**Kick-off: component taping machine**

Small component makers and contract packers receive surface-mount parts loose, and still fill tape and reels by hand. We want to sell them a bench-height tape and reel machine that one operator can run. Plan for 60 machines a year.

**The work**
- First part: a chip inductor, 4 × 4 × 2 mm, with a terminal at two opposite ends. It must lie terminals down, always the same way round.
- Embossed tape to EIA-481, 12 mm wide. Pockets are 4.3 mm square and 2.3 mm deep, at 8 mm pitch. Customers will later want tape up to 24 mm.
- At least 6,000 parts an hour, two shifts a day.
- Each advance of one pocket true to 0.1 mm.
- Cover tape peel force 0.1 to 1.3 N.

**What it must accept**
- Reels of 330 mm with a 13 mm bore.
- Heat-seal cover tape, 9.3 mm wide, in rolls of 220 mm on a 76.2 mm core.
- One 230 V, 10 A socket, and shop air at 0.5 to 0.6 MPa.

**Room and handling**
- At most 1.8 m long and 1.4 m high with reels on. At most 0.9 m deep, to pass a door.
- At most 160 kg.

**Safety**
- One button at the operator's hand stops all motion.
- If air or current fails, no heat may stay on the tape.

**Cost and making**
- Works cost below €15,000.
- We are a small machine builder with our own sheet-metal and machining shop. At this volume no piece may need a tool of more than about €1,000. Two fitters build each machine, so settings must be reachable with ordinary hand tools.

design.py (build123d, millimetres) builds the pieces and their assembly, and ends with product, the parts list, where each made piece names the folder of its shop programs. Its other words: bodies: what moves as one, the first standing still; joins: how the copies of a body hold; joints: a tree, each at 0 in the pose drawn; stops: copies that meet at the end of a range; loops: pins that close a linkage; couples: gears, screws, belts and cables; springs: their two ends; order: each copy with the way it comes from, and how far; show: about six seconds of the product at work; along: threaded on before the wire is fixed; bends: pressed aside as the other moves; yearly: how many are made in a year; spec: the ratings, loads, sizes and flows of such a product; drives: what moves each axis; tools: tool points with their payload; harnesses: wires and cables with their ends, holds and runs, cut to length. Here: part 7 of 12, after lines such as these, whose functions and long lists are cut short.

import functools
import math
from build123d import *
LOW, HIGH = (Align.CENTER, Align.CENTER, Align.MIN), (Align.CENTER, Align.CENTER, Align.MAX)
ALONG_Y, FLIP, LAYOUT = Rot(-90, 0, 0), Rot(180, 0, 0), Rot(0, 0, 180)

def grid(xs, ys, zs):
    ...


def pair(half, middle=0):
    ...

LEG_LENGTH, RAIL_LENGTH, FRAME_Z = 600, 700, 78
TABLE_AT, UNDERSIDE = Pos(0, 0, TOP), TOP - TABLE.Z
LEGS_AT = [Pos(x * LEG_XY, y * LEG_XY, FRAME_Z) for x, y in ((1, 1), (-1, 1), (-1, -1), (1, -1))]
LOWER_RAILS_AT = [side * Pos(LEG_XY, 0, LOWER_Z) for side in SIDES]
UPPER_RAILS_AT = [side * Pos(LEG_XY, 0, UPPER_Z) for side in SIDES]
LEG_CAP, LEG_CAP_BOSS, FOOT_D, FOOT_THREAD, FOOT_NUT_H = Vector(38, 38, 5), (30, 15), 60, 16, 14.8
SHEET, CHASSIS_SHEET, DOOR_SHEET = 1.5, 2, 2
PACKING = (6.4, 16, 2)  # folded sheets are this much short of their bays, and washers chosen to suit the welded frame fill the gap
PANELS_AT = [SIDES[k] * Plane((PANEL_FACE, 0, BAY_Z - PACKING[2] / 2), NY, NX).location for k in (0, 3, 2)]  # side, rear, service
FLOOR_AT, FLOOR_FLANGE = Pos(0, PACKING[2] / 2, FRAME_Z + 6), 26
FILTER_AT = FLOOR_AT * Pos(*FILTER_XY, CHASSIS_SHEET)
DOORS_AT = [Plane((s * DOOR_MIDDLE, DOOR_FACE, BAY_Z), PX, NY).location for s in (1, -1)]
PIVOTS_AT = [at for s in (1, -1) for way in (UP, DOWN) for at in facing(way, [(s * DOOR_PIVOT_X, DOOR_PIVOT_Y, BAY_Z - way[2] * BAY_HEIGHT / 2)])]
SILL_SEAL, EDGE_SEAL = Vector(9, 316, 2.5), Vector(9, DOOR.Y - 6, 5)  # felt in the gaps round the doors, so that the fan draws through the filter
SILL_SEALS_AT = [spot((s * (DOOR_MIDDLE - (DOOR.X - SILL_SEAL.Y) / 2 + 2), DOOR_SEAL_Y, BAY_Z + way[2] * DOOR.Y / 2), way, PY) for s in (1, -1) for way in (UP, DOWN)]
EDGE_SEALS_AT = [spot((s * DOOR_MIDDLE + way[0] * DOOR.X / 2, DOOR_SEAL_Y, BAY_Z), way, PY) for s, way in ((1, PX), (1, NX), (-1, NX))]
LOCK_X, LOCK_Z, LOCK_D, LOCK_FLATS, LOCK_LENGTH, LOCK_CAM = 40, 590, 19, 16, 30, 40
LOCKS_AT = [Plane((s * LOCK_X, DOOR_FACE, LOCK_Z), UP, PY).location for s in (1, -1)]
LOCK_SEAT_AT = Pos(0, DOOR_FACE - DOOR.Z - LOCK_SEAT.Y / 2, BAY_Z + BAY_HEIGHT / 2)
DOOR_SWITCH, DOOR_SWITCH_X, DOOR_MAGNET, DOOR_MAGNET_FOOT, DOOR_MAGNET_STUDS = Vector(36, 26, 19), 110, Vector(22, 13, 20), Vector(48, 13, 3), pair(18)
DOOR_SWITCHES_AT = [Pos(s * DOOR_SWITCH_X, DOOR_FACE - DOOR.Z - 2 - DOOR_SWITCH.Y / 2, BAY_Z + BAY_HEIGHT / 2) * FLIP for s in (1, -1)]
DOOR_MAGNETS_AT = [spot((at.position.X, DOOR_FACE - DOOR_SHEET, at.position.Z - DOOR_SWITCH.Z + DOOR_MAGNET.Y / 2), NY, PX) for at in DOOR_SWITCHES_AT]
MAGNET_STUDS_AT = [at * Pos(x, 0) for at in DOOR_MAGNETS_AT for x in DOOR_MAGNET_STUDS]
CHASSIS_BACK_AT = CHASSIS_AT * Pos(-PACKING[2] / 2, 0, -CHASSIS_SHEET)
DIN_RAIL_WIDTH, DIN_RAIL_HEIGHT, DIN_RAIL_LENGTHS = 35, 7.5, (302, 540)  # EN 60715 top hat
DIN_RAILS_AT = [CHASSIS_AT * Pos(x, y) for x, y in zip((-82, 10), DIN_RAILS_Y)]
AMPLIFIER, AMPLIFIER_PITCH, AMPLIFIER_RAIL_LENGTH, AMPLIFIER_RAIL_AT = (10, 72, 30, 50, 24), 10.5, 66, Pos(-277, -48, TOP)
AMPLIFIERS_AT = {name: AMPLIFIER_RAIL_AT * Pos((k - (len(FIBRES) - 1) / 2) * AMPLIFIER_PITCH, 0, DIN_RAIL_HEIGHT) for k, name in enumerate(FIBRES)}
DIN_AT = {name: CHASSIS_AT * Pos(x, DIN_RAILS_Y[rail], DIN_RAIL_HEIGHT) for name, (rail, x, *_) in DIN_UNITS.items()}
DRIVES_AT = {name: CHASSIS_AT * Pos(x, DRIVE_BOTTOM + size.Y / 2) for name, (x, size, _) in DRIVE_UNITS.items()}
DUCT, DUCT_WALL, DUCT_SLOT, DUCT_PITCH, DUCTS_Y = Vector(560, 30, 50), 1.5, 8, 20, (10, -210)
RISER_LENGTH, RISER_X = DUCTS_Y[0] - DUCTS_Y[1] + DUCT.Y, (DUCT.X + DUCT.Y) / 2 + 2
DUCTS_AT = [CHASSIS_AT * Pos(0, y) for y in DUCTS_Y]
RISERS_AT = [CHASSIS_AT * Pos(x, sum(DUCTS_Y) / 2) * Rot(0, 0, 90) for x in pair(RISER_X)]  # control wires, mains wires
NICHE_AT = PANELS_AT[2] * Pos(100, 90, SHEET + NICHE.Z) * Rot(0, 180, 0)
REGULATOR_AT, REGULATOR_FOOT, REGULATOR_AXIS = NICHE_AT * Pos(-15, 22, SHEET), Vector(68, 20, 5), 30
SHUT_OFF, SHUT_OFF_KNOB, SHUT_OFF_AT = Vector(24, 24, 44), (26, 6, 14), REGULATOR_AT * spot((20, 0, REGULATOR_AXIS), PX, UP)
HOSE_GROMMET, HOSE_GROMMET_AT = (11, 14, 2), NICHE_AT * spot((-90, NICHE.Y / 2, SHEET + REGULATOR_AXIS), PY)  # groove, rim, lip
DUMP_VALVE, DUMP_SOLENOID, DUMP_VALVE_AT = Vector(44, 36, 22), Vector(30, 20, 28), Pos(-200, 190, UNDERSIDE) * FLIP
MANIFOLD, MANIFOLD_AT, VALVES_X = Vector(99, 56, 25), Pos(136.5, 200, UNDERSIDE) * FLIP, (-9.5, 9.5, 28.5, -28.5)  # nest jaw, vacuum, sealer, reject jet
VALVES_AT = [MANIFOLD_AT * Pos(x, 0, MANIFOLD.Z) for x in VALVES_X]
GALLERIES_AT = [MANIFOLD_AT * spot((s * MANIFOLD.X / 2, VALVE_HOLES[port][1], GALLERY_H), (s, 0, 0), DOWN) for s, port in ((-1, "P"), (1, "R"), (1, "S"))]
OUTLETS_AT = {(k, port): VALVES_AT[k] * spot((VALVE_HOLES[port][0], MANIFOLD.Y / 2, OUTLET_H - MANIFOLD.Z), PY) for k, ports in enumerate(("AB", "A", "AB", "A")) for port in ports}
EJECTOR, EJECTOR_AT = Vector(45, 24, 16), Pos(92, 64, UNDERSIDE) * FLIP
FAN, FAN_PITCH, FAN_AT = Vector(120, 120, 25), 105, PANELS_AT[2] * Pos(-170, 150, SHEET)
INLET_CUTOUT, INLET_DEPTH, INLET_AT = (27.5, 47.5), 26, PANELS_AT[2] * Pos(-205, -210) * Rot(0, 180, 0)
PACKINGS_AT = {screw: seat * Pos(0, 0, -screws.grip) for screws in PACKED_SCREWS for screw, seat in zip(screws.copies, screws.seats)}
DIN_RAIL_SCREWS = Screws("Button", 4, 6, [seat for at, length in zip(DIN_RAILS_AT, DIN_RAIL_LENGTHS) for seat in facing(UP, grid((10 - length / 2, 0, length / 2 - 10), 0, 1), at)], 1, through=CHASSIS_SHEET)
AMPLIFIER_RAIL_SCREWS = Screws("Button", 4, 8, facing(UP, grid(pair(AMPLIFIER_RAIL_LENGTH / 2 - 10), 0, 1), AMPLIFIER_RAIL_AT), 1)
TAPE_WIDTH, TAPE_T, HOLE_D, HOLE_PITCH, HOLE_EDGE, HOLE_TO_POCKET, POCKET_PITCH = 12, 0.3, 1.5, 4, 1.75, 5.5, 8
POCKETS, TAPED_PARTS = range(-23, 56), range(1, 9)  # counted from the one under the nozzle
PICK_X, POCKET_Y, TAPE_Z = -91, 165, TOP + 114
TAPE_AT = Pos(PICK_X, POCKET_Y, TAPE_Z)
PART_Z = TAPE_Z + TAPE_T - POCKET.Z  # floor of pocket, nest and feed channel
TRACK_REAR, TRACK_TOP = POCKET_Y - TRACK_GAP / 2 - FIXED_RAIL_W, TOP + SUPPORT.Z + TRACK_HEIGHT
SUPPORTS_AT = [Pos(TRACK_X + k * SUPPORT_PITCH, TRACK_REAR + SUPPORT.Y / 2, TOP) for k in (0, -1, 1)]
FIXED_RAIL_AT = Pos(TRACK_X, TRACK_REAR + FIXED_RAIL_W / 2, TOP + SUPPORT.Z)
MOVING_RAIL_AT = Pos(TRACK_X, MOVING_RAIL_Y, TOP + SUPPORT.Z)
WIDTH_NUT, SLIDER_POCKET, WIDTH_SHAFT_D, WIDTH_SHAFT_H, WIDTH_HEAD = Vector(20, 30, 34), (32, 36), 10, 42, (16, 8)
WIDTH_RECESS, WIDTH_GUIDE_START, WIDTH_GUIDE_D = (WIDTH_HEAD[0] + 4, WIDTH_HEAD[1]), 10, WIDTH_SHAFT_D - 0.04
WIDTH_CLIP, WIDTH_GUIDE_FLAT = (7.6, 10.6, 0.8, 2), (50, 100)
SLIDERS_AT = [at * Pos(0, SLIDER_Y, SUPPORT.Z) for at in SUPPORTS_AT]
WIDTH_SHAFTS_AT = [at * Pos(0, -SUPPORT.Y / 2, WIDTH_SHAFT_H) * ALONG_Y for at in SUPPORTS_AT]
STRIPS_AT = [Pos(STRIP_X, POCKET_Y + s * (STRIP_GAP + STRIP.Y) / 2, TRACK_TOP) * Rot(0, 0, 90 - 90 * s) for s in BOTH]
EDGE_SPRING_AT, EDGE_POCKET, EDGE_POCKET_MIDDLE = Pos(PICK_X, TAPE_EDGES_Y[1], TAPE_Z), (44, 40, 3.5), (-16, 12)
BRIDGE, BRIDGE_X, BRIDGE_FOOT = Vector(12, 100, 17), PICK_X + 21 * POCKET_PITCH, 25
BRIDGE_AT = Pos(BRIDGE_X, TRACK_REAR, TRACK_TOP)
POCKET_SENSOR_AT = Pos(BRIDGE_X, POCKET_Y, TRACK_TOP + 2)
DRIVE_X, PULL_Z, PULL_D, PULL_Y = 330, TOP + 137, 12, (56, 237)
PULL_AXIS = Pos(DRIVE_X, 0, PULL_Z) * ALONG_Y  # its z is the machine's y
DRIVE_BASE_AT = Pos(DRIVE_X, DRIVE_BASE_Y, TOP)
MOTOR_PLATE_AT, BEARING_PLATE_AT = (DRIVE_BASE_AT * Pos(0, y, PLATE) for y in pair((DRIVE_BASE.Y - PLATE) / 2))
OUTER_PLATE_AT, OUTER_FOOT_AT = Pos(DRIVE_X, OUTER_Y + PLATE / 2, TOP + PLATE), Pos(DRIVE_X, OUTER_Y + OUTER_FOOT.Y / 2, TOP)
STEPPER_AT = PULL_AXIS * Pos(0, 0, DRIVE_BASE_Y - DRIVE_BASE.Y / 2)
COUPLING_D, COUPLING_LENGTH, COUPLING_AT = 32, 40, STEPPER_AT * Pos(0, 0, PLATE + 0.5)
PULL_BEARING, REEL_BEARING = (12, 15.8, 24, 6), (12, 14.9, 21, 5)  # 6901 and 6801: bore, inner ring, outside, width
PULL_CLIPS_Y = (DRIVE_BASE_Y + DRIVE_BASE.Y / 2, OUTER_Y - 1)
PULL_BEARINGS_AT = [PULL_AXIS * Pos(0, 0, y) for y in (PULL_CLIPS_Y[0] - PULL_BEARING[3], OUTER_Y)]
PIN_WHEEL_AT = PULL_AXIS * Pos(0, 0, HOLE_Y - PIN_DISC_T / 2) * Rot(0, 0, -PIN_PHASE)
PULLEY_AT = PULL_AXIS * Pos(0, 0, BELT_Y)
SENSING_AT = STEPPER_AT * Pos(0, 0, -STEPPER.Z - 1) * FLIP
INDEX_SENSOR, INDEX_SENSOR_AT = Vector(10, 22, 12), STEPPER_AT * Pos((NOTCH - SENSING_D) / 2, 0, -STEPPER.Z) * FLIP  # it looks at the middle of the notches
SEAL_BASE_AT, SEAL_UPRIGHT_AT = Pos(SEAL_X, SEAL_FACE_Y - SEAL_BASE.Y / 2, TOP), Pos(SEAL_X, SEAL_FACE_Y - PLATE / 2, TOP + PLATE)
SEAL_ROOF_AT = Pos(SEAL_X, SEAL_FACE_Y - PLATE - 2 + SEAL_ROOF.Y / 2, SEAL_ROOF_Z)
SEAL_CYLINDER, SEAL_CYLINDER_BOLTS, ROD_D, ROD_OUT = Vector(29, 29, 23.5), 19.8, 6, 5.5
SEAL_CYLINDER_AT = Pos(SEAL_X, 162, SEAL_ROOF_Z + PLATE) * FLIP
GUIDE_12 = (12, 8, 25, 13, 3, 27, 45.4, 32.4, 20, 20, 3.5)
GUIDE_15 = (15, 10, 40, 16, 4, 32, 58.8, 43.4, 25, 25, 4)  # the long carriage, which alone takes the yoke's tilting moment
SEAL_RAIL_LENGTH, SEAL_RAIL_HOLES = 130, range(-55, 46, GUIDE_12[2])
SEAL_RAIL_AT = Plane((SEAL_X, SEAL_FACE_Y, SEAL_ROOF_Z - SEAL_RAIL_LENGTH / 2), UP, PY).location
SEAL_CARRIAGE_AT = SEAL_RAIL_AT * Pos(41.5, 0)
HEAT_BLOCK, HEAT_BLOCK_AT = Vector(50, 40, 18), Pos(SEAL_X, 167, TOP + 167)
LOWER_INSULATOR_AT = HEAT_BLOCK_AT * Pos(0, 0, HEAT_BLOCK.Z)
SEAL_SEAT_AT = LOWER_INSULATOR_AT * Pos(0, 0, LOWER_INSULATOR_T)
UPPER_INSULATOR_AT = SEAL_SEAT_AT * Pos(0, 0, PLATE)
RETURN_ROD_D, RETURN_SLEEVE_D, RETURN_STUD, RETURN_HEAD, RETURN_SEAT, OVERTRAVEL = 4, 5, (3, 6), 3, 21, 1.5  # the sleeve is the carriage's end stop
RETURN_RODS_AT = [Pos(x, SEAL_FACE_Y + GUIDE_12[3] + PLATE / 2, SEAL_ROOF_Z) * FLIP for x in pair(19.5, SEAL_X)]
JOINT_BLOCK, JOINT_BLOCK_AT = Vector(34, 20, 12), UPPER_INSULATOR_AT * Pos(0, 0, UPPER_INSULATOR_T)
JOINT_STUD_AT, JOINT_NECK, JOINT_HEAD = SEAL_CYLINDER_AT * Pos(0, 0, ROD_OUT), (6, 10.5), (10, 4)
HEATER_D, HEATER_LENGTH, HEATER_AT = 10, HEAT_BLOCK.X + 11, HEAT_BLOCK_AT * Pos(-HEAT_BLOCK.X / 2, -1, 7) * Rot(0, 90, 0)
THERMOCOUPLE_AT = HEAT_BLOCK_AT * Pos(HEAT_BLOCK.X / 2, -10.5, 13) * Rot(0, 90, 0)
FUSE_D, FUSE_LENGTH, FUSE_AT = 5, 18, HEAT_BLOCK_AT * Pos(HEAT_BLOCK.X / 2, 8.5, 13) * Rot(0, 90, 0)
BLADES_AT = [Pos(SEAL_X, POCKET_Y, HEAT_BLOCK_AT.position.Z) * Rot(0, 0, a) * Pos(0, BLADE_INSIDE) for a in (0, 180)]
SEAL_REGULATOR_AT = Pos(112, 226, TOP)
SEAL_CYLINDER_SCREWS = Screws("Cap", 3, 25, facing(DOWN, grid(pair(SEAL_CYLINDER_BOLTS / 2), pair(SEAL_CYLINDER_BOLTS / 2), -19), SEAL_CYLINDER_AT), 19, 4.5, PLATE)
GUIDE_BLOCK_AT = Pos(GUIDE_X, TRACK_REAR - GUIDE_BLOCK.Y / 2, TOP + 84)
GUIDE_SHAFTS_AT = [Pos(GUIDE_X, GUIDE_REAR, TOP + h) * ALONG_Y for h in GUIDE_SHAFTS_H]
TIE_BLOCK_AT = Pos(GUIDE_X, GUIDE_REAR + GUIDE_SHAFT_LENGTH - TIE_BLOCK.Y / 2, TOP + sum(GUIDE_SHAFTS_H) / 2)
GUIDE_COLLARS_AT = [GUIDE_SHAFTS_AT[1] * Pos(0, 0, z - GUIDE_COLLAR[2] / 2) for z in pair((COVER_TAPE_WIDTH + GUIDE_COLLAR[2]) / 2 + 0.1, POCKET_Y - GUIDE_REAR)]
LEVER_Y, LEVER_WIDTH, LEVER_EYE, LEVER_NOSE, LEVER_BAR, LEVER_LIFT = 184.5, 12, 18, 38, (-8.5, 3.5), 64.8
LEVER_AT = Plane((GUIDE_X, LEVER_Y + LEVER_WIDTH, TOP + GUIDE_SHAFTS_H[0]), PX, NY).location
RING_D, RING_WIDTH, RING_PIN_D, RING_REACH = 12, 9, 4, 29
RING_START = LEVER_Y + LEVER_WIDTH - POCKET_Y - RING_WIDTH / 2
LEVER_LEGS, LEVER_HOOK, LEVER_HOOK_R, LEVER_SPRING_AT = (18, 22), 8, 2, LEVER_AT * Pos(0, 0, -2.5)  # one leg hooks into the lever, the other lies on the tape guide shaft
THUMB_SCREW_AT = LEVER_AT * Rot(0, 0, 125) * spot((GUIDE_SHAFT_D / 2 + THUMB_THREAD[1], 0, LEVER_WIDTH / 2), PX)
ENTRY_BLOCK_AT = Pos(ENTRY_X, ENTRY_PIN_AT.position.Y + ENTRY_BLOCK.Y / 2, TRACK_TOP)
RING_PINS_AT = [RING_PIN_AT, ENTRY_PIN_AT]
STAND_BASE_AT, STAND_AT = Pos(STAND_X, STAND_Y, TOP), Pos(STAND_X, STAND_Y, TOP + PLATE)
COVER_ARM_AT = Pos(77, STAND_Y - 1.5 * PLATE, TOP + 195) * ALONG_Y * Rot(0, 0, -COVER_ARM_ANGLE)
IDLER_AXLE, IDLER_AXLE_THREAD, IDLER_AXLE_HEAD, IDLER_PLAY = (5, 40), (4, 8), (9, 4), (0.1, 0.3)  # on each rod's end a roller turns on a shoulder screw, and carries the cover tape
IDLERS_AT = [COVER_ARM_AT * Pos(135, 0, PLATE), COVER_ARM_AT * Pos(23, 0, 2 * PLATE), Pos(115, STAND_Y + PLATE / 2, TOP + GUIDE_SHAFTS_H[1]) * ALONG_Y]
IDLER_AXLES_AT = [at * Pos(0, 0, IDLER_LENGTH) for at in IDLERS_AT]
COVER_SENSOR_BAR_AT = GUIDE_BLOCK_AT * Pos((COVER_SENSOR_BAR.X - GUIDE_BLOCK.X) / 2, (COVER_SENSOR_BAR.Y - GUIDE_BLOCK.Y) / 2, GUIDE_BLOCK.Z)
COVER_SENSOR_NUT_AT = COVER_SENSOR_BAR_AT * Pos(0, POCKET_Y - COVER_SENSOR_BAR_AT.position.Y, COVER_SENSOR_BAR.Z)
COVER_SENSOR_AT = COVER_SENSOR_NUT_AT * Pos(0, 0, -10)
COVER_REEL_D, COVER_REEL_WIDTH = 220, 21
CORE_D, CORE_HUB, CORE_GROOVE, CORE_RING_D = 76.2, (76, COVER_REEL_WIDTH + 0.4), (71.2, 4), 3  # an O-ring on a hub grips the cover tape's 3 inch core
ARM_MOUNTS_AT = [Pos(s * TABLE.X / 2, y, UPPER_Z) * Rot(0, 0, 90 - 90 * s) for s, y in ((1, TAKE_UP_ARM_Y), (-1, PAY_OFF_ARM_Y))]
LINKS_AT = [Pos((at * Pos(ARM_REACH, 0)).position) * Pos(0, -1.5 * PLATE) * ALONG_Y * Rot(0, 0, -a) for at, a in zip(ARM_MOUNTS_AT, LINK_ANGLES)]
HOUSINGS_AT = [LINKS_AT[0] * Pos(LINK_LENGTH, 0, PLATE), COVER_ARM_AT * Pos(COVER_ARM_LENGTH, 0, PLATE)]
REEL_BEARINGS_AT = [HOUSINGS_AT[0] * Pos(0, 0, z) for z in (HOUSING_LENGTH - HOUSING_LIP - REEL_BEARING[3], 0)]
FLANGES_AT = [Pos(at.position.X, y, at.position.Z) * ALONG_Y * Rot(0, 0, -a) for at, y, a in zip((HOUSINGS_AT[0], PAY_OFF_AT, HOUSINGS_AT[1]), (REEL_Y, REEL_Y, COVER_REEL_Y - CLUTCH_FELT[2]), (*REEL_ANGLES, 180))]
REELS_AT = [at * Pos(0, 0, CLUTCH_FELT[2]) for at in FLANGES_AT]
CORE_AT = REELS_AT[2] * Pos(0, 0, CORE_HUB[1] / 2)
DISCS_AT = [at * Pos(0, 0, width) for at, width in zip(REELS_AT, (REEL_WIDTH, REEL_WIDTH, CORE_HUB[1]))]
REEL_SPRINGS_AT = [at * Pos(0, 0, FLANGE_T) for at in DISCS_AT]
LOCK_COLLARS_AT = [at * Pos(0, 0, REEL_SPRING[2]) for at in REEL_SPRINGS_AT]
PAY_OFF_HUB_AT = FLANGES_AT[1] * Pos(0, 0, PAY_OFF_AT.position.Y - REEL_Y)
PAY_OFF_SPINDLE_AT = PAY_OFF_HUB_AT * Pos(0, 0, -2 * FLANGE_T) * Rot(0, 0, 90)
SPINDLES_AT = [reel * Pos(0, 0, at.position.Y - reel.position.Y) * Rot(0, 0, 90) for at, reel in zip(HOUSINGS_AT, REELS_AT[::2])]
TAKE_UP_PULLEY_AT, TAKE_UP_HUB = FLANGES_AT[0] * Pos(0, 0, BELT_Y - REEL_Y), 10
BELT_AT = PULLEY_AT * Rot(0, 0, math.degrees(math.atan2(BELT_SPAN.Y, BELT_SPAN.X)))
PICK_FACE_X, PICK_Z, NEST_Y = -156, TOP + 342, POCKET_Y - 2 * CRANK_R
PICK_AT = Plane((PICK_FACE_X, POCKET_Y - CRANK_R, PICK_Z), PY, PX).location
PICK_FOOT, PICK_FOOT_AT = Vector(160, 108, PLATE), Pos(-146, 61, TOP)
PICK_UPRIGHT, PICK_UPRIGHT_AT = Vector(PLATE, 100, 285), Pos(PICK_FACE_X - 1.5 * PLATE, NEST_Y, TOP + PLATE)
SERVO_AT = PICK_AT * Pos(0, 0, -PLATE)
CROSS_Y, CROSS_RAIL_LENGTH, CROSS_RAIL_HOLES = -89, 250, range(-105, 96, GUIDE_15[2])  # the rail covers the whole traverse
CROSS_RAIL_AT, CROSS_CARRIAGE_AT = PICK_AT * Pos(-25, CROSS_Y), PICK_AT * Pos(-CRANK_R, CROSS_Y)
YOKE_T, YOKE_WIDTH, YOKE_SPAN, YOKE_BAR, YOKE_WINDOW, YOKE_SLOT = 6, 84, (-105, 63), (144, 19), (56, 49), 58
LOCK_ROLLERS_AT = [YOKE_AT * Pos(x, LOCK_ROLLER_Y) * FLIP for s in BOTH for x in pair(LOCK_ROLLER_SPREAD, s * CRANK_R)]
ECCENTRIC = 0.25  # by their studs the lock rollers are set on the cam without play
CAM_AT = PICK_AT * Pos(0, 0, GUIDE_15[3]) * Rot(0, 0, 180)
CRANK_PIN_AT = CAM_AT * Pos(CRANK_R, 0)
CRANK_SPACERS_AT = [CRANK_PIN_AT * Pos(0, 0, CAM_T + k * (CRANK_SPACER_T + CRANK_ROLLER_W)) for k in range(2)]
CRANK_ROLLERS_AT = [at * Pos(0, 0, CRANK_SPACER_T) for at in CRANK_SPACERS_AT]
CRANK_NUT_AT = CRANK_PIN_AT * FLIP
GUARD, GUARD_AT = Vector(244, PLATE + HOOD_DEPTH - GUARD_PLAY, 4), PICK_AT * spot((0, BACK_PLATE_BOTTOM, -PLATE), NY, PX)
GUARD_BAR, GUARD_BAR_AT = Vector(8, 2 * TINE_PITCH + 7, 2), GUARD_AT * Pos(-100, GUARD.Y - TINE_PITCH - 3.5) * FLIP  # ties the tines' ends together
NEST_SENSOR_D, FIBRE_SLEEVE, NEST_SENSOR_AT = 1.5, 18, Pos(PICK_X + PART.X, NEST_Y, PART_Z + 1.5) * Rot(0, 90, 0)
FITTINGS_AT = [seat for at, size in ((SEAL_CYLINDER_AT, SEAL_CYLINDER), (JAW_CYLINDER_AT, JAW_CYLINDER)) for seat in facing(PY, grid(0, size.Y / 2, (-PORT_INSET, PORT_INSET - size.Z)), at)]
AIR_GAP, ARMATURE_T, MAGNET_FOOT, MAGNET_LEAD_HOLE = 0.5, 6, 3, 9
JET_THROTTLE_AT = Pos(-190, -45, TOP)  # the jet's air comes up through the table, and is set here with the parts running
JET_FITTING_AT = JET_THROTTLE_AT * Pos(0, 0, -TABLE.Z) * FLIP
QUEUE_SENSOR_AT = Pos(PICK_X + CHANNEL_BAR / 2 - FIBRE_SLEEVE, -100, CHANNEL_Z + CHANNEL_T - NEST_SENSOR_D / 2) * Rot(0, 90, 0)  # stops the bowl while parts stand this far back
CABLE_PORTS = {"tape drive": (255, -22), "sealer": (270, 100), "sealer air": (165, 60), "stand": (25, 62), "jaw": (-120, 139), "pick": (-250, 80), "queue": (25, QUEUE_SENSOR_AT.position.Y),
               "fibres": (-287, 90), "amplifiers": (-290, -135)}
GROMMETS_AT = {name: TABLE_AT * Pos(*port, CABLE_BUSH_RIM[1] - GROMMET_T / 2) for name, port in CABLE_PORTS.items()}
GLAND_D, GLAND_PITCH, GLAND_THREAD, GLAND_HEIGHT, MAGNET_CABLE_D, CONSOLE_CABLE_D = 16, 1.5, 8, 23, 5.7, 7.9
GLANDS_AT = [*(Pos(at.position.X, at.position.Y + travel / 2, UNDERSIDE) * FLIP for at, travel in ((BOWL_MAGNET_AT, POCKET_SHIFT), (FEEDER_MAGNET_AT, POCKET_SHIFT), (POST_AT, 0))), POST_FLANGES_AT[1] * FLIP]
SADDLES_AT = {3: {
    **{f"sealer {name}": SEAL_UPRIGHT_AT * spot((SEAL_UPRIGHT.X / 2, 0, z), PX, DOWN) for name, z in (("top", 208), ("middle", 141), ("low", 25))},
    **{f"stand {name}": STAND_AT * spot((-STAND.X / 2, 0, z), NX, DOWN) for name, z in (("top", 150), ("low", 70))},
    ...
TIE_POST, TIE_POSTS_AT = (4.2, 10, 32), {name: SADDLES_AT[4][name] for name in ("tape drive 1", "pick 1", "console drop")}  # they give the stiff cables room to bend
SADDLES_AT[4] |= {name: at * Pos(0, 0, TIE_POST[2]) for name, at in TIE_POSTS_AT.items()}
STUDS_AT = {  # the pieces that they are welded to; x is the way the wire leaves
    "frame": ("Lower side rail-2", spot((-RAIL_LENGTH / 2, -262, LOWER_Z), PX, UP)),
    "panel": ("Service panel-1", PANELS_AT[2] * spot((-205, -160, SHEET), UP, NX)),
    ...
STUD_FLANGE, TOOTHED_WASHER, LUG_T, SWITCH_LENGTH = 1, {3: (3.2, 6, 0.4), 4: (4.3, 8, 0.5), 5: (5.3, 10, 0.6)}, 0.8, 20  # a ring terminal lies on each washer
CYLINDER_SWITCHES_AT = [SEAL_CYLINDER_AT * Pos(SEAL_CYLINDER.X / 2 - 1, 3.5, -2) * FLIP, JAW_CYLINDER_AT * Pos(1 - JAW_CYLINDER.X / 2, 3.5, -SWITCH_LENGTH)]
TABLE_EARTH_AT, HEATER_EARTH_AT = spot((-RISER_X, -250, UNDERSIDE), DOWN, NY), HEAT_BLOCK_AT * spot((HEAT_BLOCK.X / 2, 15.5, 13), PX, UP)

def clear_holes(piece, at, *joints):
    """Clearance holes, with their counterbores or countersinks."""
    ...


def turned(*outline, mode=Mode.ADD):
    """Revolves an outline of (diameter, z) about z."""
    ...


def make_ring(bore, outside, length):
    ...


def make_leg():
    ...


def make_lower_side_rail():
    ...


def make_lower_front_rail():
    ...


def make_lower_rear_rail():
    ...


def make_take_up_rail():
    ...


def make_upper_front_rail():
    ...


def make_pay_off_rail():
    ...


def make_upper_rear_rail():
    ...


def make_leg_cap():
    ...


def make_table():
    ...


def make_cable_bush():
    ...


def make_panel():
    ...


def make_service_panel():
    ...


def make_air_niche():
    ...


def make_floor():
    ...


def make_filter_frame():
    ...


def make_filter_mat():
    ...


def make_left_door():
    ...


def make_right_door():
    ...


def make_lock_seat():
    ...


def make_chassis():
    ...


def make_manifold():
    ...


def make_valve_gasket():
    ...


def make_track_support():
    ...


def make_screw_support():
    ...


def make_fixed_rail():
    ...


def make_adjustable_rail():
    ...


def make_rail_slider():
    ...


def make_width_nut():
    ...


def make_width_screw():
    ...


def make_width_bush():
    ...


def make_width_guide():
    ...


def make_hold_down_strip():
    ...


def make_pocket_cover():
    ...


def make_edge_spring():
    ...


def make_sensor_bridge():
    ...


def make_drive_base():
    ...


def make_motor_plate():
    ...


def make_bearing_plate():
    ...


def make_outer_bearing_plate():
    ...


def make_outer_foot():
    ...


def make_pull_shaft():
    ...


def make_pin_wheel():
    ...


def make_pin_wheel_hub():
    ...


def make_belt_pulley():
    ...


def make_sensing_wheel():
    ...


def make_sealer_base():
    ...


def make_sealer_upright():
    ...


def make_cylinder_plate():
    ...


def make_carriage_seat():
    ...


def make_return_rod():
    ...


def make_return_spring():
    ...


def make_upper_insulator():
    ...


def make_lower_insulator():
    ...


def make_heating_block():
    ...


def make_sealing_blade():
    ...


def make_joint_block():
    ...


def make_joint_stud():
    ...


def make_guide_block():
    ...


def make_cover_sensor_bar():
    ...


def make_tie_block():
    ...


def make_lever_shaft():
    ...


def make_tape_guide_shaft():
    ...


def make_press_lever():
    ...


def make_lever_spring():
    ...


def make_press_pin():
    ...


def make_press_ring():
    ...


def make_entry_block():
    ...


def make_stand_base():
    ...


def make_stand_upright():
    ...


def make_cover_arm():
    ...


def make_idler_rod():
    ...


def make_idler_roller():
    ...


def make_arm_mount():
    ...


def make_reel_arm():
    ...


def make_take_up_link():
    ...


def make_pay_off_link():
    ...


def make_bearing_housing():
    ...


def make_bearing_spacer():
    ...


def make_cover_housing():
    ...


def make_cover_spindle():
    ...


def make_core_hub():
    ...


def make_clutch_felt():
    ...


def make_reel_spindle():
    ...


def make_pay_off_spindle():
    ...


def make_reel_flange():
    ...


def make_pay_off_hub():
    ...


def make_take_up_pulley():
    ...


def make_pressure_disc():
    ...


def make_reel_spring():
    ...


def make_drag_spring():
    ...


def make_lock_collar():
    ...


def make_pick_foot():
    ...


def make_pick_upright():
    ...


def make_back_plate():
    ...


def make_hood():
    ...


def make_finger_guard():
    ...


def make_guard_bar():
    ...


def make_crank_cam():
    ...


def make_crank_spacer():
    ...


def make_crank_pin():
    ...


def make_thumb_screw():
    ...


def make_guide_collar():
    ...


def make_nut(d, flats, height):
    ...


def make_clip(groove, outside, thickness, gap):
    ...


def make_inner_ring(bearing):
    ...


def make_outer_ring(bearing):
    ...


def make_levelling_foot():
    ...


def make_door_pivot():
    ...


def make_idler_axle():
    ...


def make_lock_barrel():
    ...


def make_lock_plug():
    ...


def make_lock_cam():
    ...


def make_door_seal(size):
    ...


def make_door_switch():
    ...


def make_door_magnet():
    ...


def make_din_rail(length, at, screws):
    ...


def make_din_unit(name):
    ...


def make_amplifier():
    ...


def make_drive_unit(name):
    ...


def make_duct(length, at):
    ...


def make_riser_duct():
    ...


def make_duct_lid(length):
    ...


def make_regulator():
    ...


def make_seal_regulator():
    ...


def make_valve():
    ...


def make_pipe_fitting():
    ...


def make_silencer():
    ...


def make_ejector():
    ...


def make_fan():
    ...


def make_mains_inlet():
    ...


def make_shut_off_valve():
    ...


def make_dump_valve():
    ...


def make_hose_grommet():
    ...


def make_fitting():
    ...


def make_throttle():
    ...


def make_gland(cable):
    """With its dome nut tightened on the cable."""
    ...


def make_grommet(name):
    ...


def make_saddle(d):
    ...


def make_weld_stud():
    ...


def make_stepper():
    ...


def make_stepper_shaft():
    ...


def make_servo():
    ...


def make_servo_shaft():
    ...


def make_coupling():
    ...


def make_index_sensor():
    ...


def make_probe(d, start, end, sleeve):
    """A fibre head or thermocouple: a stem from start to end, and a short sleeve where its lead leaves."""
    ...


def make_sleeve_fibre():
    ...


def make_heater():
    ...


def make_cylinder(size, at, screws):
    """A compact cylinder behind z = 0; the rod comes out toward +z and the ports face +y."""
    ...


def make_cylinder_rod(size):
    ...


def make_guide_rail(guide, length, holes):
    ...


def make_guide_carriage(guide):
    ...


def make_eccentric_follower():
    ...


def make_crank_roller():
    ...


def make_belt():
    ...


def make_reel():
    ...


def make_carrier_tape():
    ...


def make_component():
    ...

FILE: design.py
def make_cover_reel():
    with BuildPart() as reel:
        Cylinder(COVER_REEL_D / 2, COVER_REEL_WIDTH)
        Hole(CORE_D / 2)
    return reel.part


def make_core_ring():
    with BuildPart() as ring:
        Torus((CORE_GROOVE[0] + CORE_RING_D) / 2, CORE_RING_D / 2)
    return ring.part


def make_rubber_mount(d, height, screw, stud, depth):
    with BuildPart() as mount:
        turned((0, -stud), (screw, -stud), (screw, 0), (d, 0), (d, height), (screw, height), (screw, height - depth), (0, height - depth))
    return mount.part


def make_magnet(size, at, screws):
    with BuildPart() as magnet:
        Box(size.X + 20, size.Y, MAGNET_FOOT, align=LOW)
        Box(*size, align=LOW)  # E core
        with Locations(*grid(pair(size.X / 4), 0, size.Z)):
            Box(size.X / 6, size.Y, 2, align=HIGH, mode=Mode.SUBTRACT)
        with BuildSketch(Plane.XY.offset(size.Z - 2)):  # coil
            RectangleRounded(2 * size.X / 3, size.Y + size.X / 3, size.X / 8)
        extrude(amount=10 - size.Z)
        clear_holes(magnet, at, screws)
    return magnet.part


# ================================================================ Assembly
def placed(piece, places):
    return [LAYOUT * place * piece for place in places]


if __name__ == "__main__":
    assembly = Compound(children=[
        LAYOUT * TABLE_AT * make_table(),  # Table-1
        *placed(make_leg(), LEGS_AT),  # Leg
        *placed(make_leg_cap(), LEGS_AT),  # Leg cap
        *placed(make_lower_side_rail(), LOWER_RAILS_AT[::2]),  # Lower side rail
        LAYOUT * LOWER_RAILS_AT[1] * make_lower_front_rail(),  # Lower front rail-1
        LAYOUT * LOWER_RAILS_AT[3] * make_lower_rear_rail(),  # Lower rear rail-1
        LAYOUT * UPPER_RAILS_AT[0] * make_take_up_rail(),  # Take-up side rail-1
        LAYOUT * UPPER_RAILS_AT[1] * make_upper_front_rail(),  # Upper front rail-1
        LAYOUT * UPPER_RAILS_AT[2] * make_pay_off_rail(),  # Pay-off side rail-1
        LAYOUT * UPPER_RAILS_AT[3] * make_upper_rear_rail(),  # Upper rear rail-1
        *placed(make_levelling_foot(), [at * Pos(0, 0, -FRAME_Z) for at in LEGS_AT]),  # Levelling foot
        *placed(make_nut(FOOT_THREAD, 24, FOOT_NUT_H), [at * Pos(0, 0, -LEG_CAP.Z - FOOT_NUT_H) for at in LEGS_AT]),  # Nut M16
        LAYOUT * PANELS_AT[0] * make_panel(),  # Side panel-1
        LAYOUT * PANELS_AT[1] * make_panel(),  # Rear panel-1
        LAYOUT * PANELS_AT[2] * make_service_panel(),  # Service panel-1
        LAYOUT * FLOOR_AT * make_floor(),  # Cabinet floor-1
        *placed(make_ring(*PACKING), PACKINGS_AT.values()),  # Packing washer
        LAYOUT * DOORS_AT[0] * make_left_door(),  # Left door-1
        LAYOUT * DOORS_AT[1] * make_right_door(),  # Right door-1
        *placed(make_door_seal(SILL_SEAL), SILL_SEALS_AT),  # Sill felt
        *placed(make_door_seal(EDGE_SEAL), EDGE_SEALS_AT),  # Edge felt
        *placed(make_door_pivot(), PIVOTS_AT),  # Door pivot
        *placed(make_ring(6.2, 12, 2), PIVOTS_AT[::2]),  # Pivot washer
        *placed(make_lock_barrel(), LOCKS_AT),  # Lock barrel
        *placed(make_lock_plug(), LOCKS_AT),  # Lock plug
        *placed(make_lock_cam(), LOCKS_AT),  # Lock cam
        *placed(make_nut(LOCK_D, 22, 3), [at * Pos(0, 0, -DOOR_SHEET - 3) for at in LOCKS_AT]),  # Lock nut
        LAYOUT * LOCK_SEAT_AT * make_lock_seat(),  # Lock seat-1
        *placed(make_door_switch(), DOOR_SWITCHES_AT),  # Door switch
        *placed(make_door_magnet(), DOOR_MAGNETS_AT),  # Door magnet
        *placed(make_weld_stud(), MAGNET_STUDS_AT),  # Weld stud
        LAYOUT * FILTER_AT * make_filter_mat(),  # Filter mat-1
        LAYOUT * FILTER_AT * make_filter_frame(),  # Filter frame-1

        LAYOUT * CHASSIS_BACK_AT * make_chassis(),  # Mounting plate-1
        *placed(make_cable_bush(), [TABLE_AT * Pos(port) for port in CABLE_PORTS.values()]),  # Cable bush
        LAYOUT * GROMMETS_AT["tape drive"] * make_grommet("tape drive"),  # Tape drive grommet-1
        LAYOUT * GROMMETS_AT["sealer"] * make_grommet("sealer"),  # Sealer grommet-1
        LAYOUT * GROMMETS_AT["sealer air"] * make_grommet("sealer air"),  # Sealer air grommet-1
        LAYOUT * GROMMETS_AT["stand"] * make_grommet("stand"),  # Stand grommet-1
        LAYOUT * GROMMETS_AT["jaw"] * make_grommet("jaw"),  # Jaw grommet-1
        LAYOUT * GROMMETS_AT["pick"] * make_grommet("pick"),  # Pick grommet-1
        LAYOUT * GROMMETS_AT["queue"] * make_grommet("queue"),  # Queue grommet-1
        LAYOUT * GROMMETS_AT["fibres"] * make_grommet("fibres"),  # Fibres grommet-1
        LAYOUT * GROMMETS_AT["amplifiers"] * make_grommet("amplifiers"),  # Amplifiers grommet-1
        LAYOUT * DIN_RAILS_AT[0] * make_din_rail(DIN_RAIL_LENGTHS[0], DIN_RAILS_AT[0], DIN_RAIL_SCREWS),  # Terminal rail-1
        LAYOUT * DIN_RAILS_AT[1] * make_din_rail(DIN_RAIL_LENGTHS[1], DIN_RAILS_AT[1], DIN_RAIL_SCREWS),  # DIN rail-1
        LAYOUT * DIN_AT["Index terminals"] * make_din_unit("Index terminals"),  # Index terminals-1
        LAYOUT * DIN_AT["Temperature controller"] * make_din_unit("Temperature controller"),  # Temperature controller-1
        LAYOUT * DIN_AT["Heater terminals"] * make_din_unit("Heater terminals"),  # Heater terminals-1
        LAYOUT * DIN_AT["Sealer terminals"] * make_din_unit("Sealer terminals"),  # Sealer terminals-1
        LAYOUT * DIN_AT["Valve terminals"] * make_din_unit("Valve terminals"),  # Valve terminals-1
        LAYOUT * DIN_AT["Vacuum terminals"] * make_din_unit("Vacuum terminals"),  # Vacuum terminals-1
        LAYOUT * DIN_AT["Console terminals"] * make_din_unit("Console terminals"),  # Console terminals-1
        LAYOUT * DIN_AT["Fibre terminals"] * make_din_unit("Fibre terminals"),  # Fibre terminals-1
        LAYOUT * DIN_AT["Air terminals"] * make_din_unit("Air terminals"),  # Air terminals-1
        LAYOUT * AMPLIFIER_RAIL_AT * make_din_rail(AMPLIFIER_RAIL_LENGTH, AMPLIFIER_RAIL_AT, AMPLIFIER_RAIL_SCREWS),  # Amplifier rail-1
        LAYOUT * AMPLIFIERS_AT["pocket"] * make_amplifier(),  # Pocket amplifier-1
        LAYOUT * AMPLIFIERS_AT["cover"] * make_amplifier(),  # Cover amplifier-1
        LAYOUT * AMPLIFIERS_AT["nest"] * make_amplifier(),  # Nest amplifier-1
        LAYOUT * AMPLIFIERS_AT["queue"] * make_amplifier(),  # Queue amplifier-1
        *placed(make_amplifier(), [AMPLIFIERS_AT["bowl 1"], AMPLIFIERS_AT["bowl 2"]]),  # Bowl amplifier
        LAYOUT * DIN_AT["Jaw terminals"] * make_din_unit("Jaw terminals"),  # Jaw terminals-1
        LAYOUT * DIN_AT["Door terminals"] * make_din_unit("Door terminals"),  # Door terminals-1
        LAYOUT * DIN_AT["Solid state relay"] * make_din_unit("Solid state relay"),  # Solid state relay-1
        LAYOUT * DIN_AT["Safety relay"] * make_din_unit("Safety relay"),  # Safety relay-1
        LAYOUT * DIN_AT["PLC"] * make_din_unit("PLC"),  # PLC-1
        LAYOUT * DIN_AT["Fuse module"] * make_din_unit("Fuse module"),  # Fuse module-1
        LAYOUT * DIN_AT["Power supply"] * make_din_unit("Power supply"),  # Power supply-1
        LAYOUT * DIN_AT["Contactor"] * make_din_unit("Contactor"),  # Contactor-1
        LAYOUT * DIN_AT["Main breaker"] * make_din_unit("Main breaker"),  # Main breaker-1
        LAYOUT * DIN_AT["Earth block"] * make_din_unit("Earth block"),  # Earth block-1
        LAYOUT * DRIVES_AT["Stepper driver"] * make_drive_unit("Stepper driver"),  # Stepper driver-1
        LAYOUT * DRIVES_AT["Feeder controller"] * make_drive_unit("Feeder controller"),  # Feeder controller-1
        LAYOUT * DRIVES_AT["Bowl controller"] * make_drive_unit("Bowl controller"),  # Bowl controller-1
        LAYOUT * DRIVES_AT["Servo drive"] * make_drive_unit("Servo drive"),  # Servo drive-1
        *placed(make_duct(DUCT.X, DUCTS_AT[0]), DUCTS_AT),  # Wiring duct
        *placed(make_duct_lid(DUCT.X), [at * Pos(0, 0, DUCT.Z) for at in DUCTS_AT]),  # Duct lid
        *placed(make_riser_duct(), RISERS_AT),  # Riser duct
        *placed(make_duct_lid(RISER_LENGTH), [at * Pos(0, 0, DUCT.Z) for at in RISERS_AT]),  # Riser lid
        *placed(make_saddle(3), SADDLES_AT[3].values()),  # Tie saddle M3
        *placed(make_saddle(4), SADDLES_AT[4].values()),  # Tie saddle M4
        *placed(make_ring(*TIE_POST), TIE_POSTS_AT.values()),  # Tie post
        *placed(make_gland(MAGNET_CABLE_D), GLANDS_AT[:2]),  # Feeder gland
        *placed(make_gland(CONSOLE_CABLE_D), GLANDS_AT[2:]),  # Post gland
        *placed(make_weld_stud(), [at for _, at in STUDS_AT.values()]),  # Earth stud
        *placed(make_ring(*TOOTHED_WASHER[5]), [at * Pos(0, 0, STUD_FLANGE) for _, at in STUDS_AT.values()]),  # Toothed washer M5
        *placed(make_nut(5, 8, 4.7), [at * Pos(0, 0, STUD_FLANGE + TOOTHED_WASHER[5][2] + LUG_T) * Rot(0, 0, 30) for _, at in STUDS_AT.values()]),  # Nut M5
        *placed(make_nut(5, 8, 4.7), [at * Pos(0, 0, DOOR_MAGNET_FOOT.Z) for at in MAGNET_STUDS_AT]),  # Nut M5
        LAYOUT * TABLE_EARTH_AT * make_ring(*TOOTHED_WASHER[4]),  # Toothed washer M4-1
        LAYOUT * HEATER_EARTH_AT * make_ring(*TOOTHED_WASHER[3]),  # Toothed washer M3-1
        *placed(make_probe(3.96, 0, SWITCH_LENGTH - 4, 3), CYLINDER_SWITCHES_AT),  # Cylinder switch
        LAYOUT * REGULATOR_AT * make_regulator(),  # Filter regulator-1
        LAYOUT * MANIFOLD_AT * make_manifold(),  # Valve manifold-1
        *placed(make_valve_gasket(), VALVES_AT),  # Valve gasket
        *placed(make_valve(), VALVES_AT),  # Solenoid valve
        LAYOUT * GALLERIES_AT[0] * make_pipe_fitting(),  # Supply fitting-1
        *placed(make_silencer(), GALLERIES_AT[1:]),  # Silencer
        LAYOUT * EJECTOR_AT * make_ejector(),  # Vacuum ejector-1
        LAYOUT * FAN_AT * make_fan(),  # Cabinet fan-1
        LAYOUT * INLET_AT * make_mains_inlet(),  # Mains inlet-1
        LAYOUT * NICHE_AT * make_air_niche(),  # Air niche-1
        LAYOUT * SHUT_OFF_AT * make_shut_off_valve(),  # Shut-off valve-1
        LAYOUT * HOSE_GROMMET_AT * make_hose_grommet(),  # Hose grommet-1
        LAYOUT * DUMP_VALVE_AT * make_dump_valve(),  # Dump valve-1

        LAYOUT * SUPPORTS_AT[0] * make_screw_support(),  # Screw support-1
        *placed(make_track_support(), SUPPORTS_AT[1:]),  # Track support
        LAYOUT * FIXED_RAIL_AT * make_fixed_rail(),  # Fixed rail-1
        LAYOUT * MOVING_RAIL_AT * make_adjustable_rail(),  # Adjustable rail-1
        LAYOUT * SLIDERS_AT[0] * make_width_nut(),  # Width nut-1
        *placed(make_rail_slider(), SLIDERS_AT[1:]),  # Rail slider
        LAYOUT * WIDTH_SHAFTS_AT[0] * make_width_screw(),  # Width screw-1
        LAYOUT * WIDTH_SHAFTS_AT[0] * Pos(0, 0, WIDTH_HEAD[1]) * make_width_bush(),  # Width bush-1
        LAYOUT * WIDTH_SHAFTS_AT[0] * Pos(0, 0, WIDTH_HEAD[1] - WIDTH_CLIP[2] - 0.05) * make_clip(*WIDTH_CLIP),  # Circlip 8-1
        *placed(make_width_guide(), [at * Pos(0, 0, WIDTH_GUIDE_START) for at in WIDTH_SHAFTS_AT[1:]]),  # Width guide
        LAYOUT * STRIPS_AT[0] * make_pocket_cover(),  # Pocket cover-1
        LAYOUT * STRIPS_AT[1] * make_hold_down_strip(),  # Hold-down strip-1
        LAYOUT * EDGE_SPRING_AT * make_edge_spring(),  # Edge spring-1
        LAYOUT * BRIDGE_AT * make_sensor_bridge(),  # Sensor bridge-1
        *placed(make_probe(4, 0, 18, 2.2), [POCKET_SENSOR_AT, COVER_SENSOR_AT]),  # Fibre head
        *placed(make_nut(4, 7, 2), [Pos(BRIDGE_X, POCKET_Y, TRACK_TOP + BRIDGE.Z), COVER_SENSOR_NUT_AT]),  # Thin nut M4
        LAYOUT * NEST_SENSOR_AT * make_sleeve_fibre(),  # Nest fibre-1
        LAYOUT * QUEUE_SENSOR_AT * make_sleeve_fibre(),  # Queue fibre-1
        LAYOUT * TAPE_AT * make_carrier_tape(),  # Carrier tape-1
        *placed(make_component(), [Pos(PICK_X + k * POCKET_PITCH, POCKET_Y, PART_Z) for k in TAPED_PARTS]),  # Component
        LAYOUT * Pos(PICK_X, NEST_Y, PART_Z) * make_component(),  # Component-9

        LAYOUT * DRIVE_BASE_AT * make_drive_base(),  # Drive base-1
        LAYOUT * MOTOR_PLATE_AT * make_motor_plate(),  # Motor plate-1
        LAYOUT * BEARING_PLATE_AT * make_bearing_plate(),  # Bearing plate-1
        LAYOUT * OUTER_PLATE_AT * make_outer_bearing_plate(),  # Outer bearing plate-1
        LAYOUT * OUTER_FOOT_AT * make_outer_foot(),  # Outer foot-1
        LAYOUT * STEPPER_AT * make_stepper(),  # Stepper motor-1
        LAYOUT * STEPPER_AT * make_stepper_shaft(),  # Stepper shaft-1
        LAYOUT * COUPLING_AT * make_coupling(),  # Coupling-1
        LAYOUT * PULL_AXIS * Pos(0, 0, PULL_Y[0]) * make_pull_shaft(),  # Pull shaft-1

        *placed(make_inner_ring(PULL_BEARING), PULL_BEARINGS_AT),  # Bearing 6901 inner
        *placed(make_outer_ring(PULL_BEARING), PULL_BEARINGS_AT),  # Bearing 6901 outer
        *placed(make_clip(11.5, 14.8, 1, 2), [PULL_AXIS * Pos(0, 0, y) for y in PULL_CLIPS_Y]),  # Circlip 12
        LAYOUT * PIN_WHEEL_AT * make_pin_wheel(),  # Pin wheel-1
        LAYOUT * PIN_WHEEL_AT * make_pin_wheel_hub(),  # Pin wheel hub-1
        LAYOUT * PULLEY_AT * make_belt_pulley(),  # Belt pulley-1
        LAYOUT * SENSING_AT * make_sensing_wheel(),  # Sensing wheel-1
        LAYOUT * INDEX_SENSOR_AT * make_index_sensor(),  # Index sensor-1
        LAYOUT * BELT_AT * make_belt(),  # Round belt-1

        LAYOUT * SEAL_BASE_AT * make_sealer_base(),  # Sealer base-1
        LAYOUT * SEAL_UPRIGHT_AT * make_sealer_upright(),  # Sealer upright-1
        LAYOUT * SEAL_ROOF_AT * make_cylinder_plate(),  # Cylinder plate-1
        LAYOUT * SEAL_CYLINDER_AT * make_cylinder(SEAL_CYLINDER, SEAL_CYLINDER_AT, SEAL_CYLINDER_SCREWS),  # Seal cylinder-1
        LAYOUT * SEAL_CYLINDER_AT * make_cylinder_rod(SEAL_CYLINDER),  # Seal cylinder rod-1
        *placed(make_fitting(), [*OUTLETS_AT.values(), JET_FITTING_AT]),  # Push-in fitting
        *placed(make_throttle(), [JET_THROTTLE_AT, *FITTINGS_AT]),  # Throttle fitting
        LAYOUT * SEAL_RAIL_AT * make_guide_rail(GUIDE_12, SEAL_RAIL_LENGTH, SEAL_RAIL_HOLES),  # Sealer rail-1
        LAYOUT * SEAL_CARRIAGE_AT * make_guide_carriage(GUIDE_12),  # Sealer carriage-1
        LAYOUT * SEAL_SEAT_AT * make_carriage_seat(),  # Carriage seat-1
        *placed(make_return_rod(), RETURN_RODS_AT),  # Return rod
        *placed(make_return_spring(), [at * Pos(0, 0, RETURN_SEAT) for at in RETURN_RODS_AT]),  # Return spring
        LAYOUT * UPPER_INSULATOR_AT * make_upper_insulator(),  # Upper insulator-1
        LAYOUT * LOWER_INSULATOR_AT * make_lower_insulator(),  # Lower insulator-1
        LAYOUT * HEAT_BLOCK_AT * make_heating_block(),  # Heating block-1
        LAYOUT * HEATER_AT * make_heater(),  # Cartridge heater-1
        LAYOUT * THERMOCOUPLE_AT * make_probe(4, -6, 5, 2.5),  # Thermocouple-1
        LAYOUT * FUSE_AT * make_probe(FUSE_D - 0.1, -FUSE_LENGTH, -2, 3.5),  # Thermal fuse-1
        *placed(make_sealing_blade(), BLADES_AT),  # Sealing blade
        LAYOUT * JOINT_BLOCK_AT * make_joint_block(),  # Joint block-1
        LAYOUT * JOINT_STUD_AT * make_joint_stud(),  # Joint stud-1
        LAYOUT * JOINT_STUD_AT * make_nut(3, 5.5, 1.5),  # Thin nut M3-1
        LAYOUT * SEAL_REGULATOR_AT * make_seal_regulator(),  # Seal regulator-1

        LAYOUT * GUIDE_BLOCK_AT * make_guide_block(),  # Guide block-1
        LAYOUT * TIE_BLOCK_AT * make_tie_block(),  # Tie block-1
        LAYOUT * GUIDE_SHAFTS_AT[0] * make_lever_shaft(),  # Lever shaft-1
        LAYOUT * GUIDE_SHAFTS_AT[1] * make_tape_guide_shaft(),  # Tape guide shaft-1
        LAYOUT * LEVER_AT * make_press_lever(),  # Press lever-1
        LAYOUT * LEVER_SPRING_AT * make_lever_spring(),  # Lever spring-1
        LAYOUT * THUMB_SCREW_AT * make_thumb_screw(),  # Thumb screw-1
        *placed(make_guide_collar(), GUIDE_COLLARS_AT),  # Guide collar
        *placed(make_clip(9.6, 13, 1, 2), [LEVER_AT * Pos(0, 0, z) for z in (-1.1, LEVER_WIDTH + 0.1)]),  # Circlip 10
        LAYOUT * ENTRY_BLOCK_AT * make_entry_block(),  # Entry block-1
        *placed(make_press_pin(), RING_PINS_AT),  # Press pin
        *placed(make_press_ring(), [at * Pos(0, 0, RING_START) for at in RING_PINS_AT]),  # Press ring
        *placed(make_clip(3.2, 7, 0.6, 2.7), [at * Pos(0, 0, RING_START + RING_WIDTH + 0.12) for at in RING_PINS_AT]),  # E-clip 3.2
        LAYOUT * STAND_BASE_AT * make_stand_base(),  # Stand base-1
        LAYOUT * STAND_AT * make_stand_upright(),  # Stand upright-1
        LAYOUT * COVER_ARM_AT * make_cover_arm(),  # Cover tape arm-1
        LAYOUT * IDLERS_AT[0] * make_idler_rod(),  # Upper idler rod-1
        LAYOUT * IDLERS_AT[1] * make_idler_rod(),  # Middle idler rod-1
        LAYOUT * IDLERS_AT[2] * make_idler_rod(),  # Lower idler rod-1
        LAYOUT * IDLER_AXLES_AT[0] * Pos(0, 0, IDLER_PLAY[1] / 2) * make_idler_roller(),  # Upper idler roller-1
        LAYOUT * IDLER_AXLES_AT[1] * Pos(0, 0, IDLER_PLAY[1] / 2) * make_idler_roller(),  # Middle idler roller-1
        LAYOUT * IDLER_AXLES_AT[2] * Pos(0, 0, IDLER_PLAY[1] / 2) * make_idler_roller(),  # Lower idler roller-1
        *placed(make_idler_axle(), IDLER_AXLES_AT),  # Idler axle
        LAYOUT * COVER_SENSOR_BAR_AT * make_cover_sensor_bar(),  # Cover sensor bar-1

        *placed(make_arm_mount(), ARM_MOUNTS_AT),  # Arm mount
        LAYOUT * ARM_MOUNTS_AT[0] * make_reel_arm(),  # Take-up arm-1
        LAYOUT * ARM_MOUNTS_AT[1] * make_reel_arm(),  # Pay-off arm-1
        LAYOUT * LINKS_AT[0] * make_take_up_link(),  # Take-up link-1
        LAYOUT * LINKS_AT[1] * make_pay_off_link(),  # Pay-off link-1
        LAYOUT * HOUSINGS_AT[0] * make_bearing_housing(),  # Take-up housing-1
        LAYOUT * HOUSINGS_AT[1] * make_cover_housing(),  # Cover tape housing-1
        *placed(make_inner_ring(REEL_BEARING), REEL_BEARINGS_AT),  # Bearing 6801 inner
        *placed(make_outer_ring(REEL_BEARING), REEL_BEARINGS_AT),  # Bearing 6801 outer
        LAYOUT * HOUSINGS_AT[0] * Pos(0, 0, REEL_BEARING[3]) * make_bearing_spacer(),  # Bearing spacer-1
        LAYOUT * HOUSINGS_AT[0] * Pos(0, 0, -1) * make_clip(11.5, 14.8, 1, 2),  # Circlip 12-3
        LAYOUT * SPINDLES_AT[0] * make_reel_spindle(),  # Reel spindle-1
        LAYOUT * SPINDLES_AT[1] * make_cover_spindle(),  # Cover tape spindle-1
        LAYOUT * PAY_OFF_SPINDLE_AT * make_pay_off_spindle(),  # Pay-off spindle-1
        LAYOUT * PAY_OFF_HUB_AT * make_pay_off_hub(),  # Pay-off hub-1
        LAYOUT * TAKE_UP_PULLEY_AT * make_take_up_pulley(),  # Take-up pulley-1
        LAYOUT * FLANGES_AT[0] * make_reel_flange(),  # Take-up flange-1
        LAYOUT * FLANGES_AT[1] * make_reel_flange(),  # Pay-off flange-1
        LAYOUT * FLANGES_AT[2] * make_reel_flange(),  # Cover tape flange-1
        *placed(make_clutch_felt(), FLANGES_AT),  # Clutch felt
        *placed(make_reel(), REELS_AT[:2]),  # Reel
        LAYOUT * CORE_AT * make_core_hub(),  # Core hub-1
        LAYOUT * CORE_AT * make_core_ring(),  # O-ring-1
        LAYOUT * CORE_AT * make_cover_reel(),  # Cover tape reel-1
        *placed(make_pressure_disc(), DISCS_AT[:2]),  # Pressure disc
        LAYOUT * DISCS_AT[2] * make_pressure_disc(),  # Cover tape disc-1
        LAYOUT * REEL_SPRINGS_AT[0] * make_reel_spring(),  # Reel spring-1
        *placed(make_drag_spring(), REEL_SPRINGS_AT[1:]),  # Drag spring
        *placed(make_lock_collar(), LOCK_COLLARS_AT[:2]),  # Lock collar
        LAYOUT * LOCK_COLLARS_AT[2] * make_lock_collar(),  # Cover tape collar-1

        LAYOUT * PICK_FOOT_AT * make_pick_foot(),  # Pick foot plate-1
        LAYOUT * PICK_UPRIGHT_AT * make_pick_upright(),  # Pick upright-1
        LAYOUT * PICK_AT * make_back_plate(),  # Back plate-1
        LAYOUT * PICK_AT * make_hood(),  # Clear cover-1
        LAYOUT * GUARD_AT * make_finger_guard(),  # Finger guard-1
        LAYOUT * GUARD_BAR_AT * make_guard_bar(),  # Guard bar-1
        LAYOUT * SERVO_AT * make_servo(),  # Servo motor-1
        LAYOUT * SERVO_AT * Rot(0, 0, 180) * make_servo_shaft(),  # Servo shaft-1
        LAYOUT * CAM_AT * make_crank_cam(),  # Crank cam-1
        LAYOUT * CRANK_PIN_AT * make_crank_pin(),  # Crank pin-1
        *placed(make_crank_spacer(), CRANK_SPACERS_AT),  # Crank spacer
        *placed(make_crank_roller(), CRANK_ROLLERS_AT),  # Cam follower
        *placed(make_eccentric_follower(), LOCK_ROLLERS_AT),  # Eccentric follower
        *placed(make_nut(5, 8, 2.5), [CRANK_NUT_AT, *(at * FLIP * Pos(ECCENTRIC, 0, YOKE_T) for at in LOCK_ROLLERS_AT)]),  # Thin nut M5
        LAYOUT * CROSS_RAIL_AT * make_guide_rail(GUIDE_15, CROSS_RAIL_LENGTH, CROSS_RAIL_HOLES),  # Cross rail-1
        LAYOUT * CROSS_CARRIAGE_AT * make_guide_carriage(GUIDE_15),  # Cross carriage-1
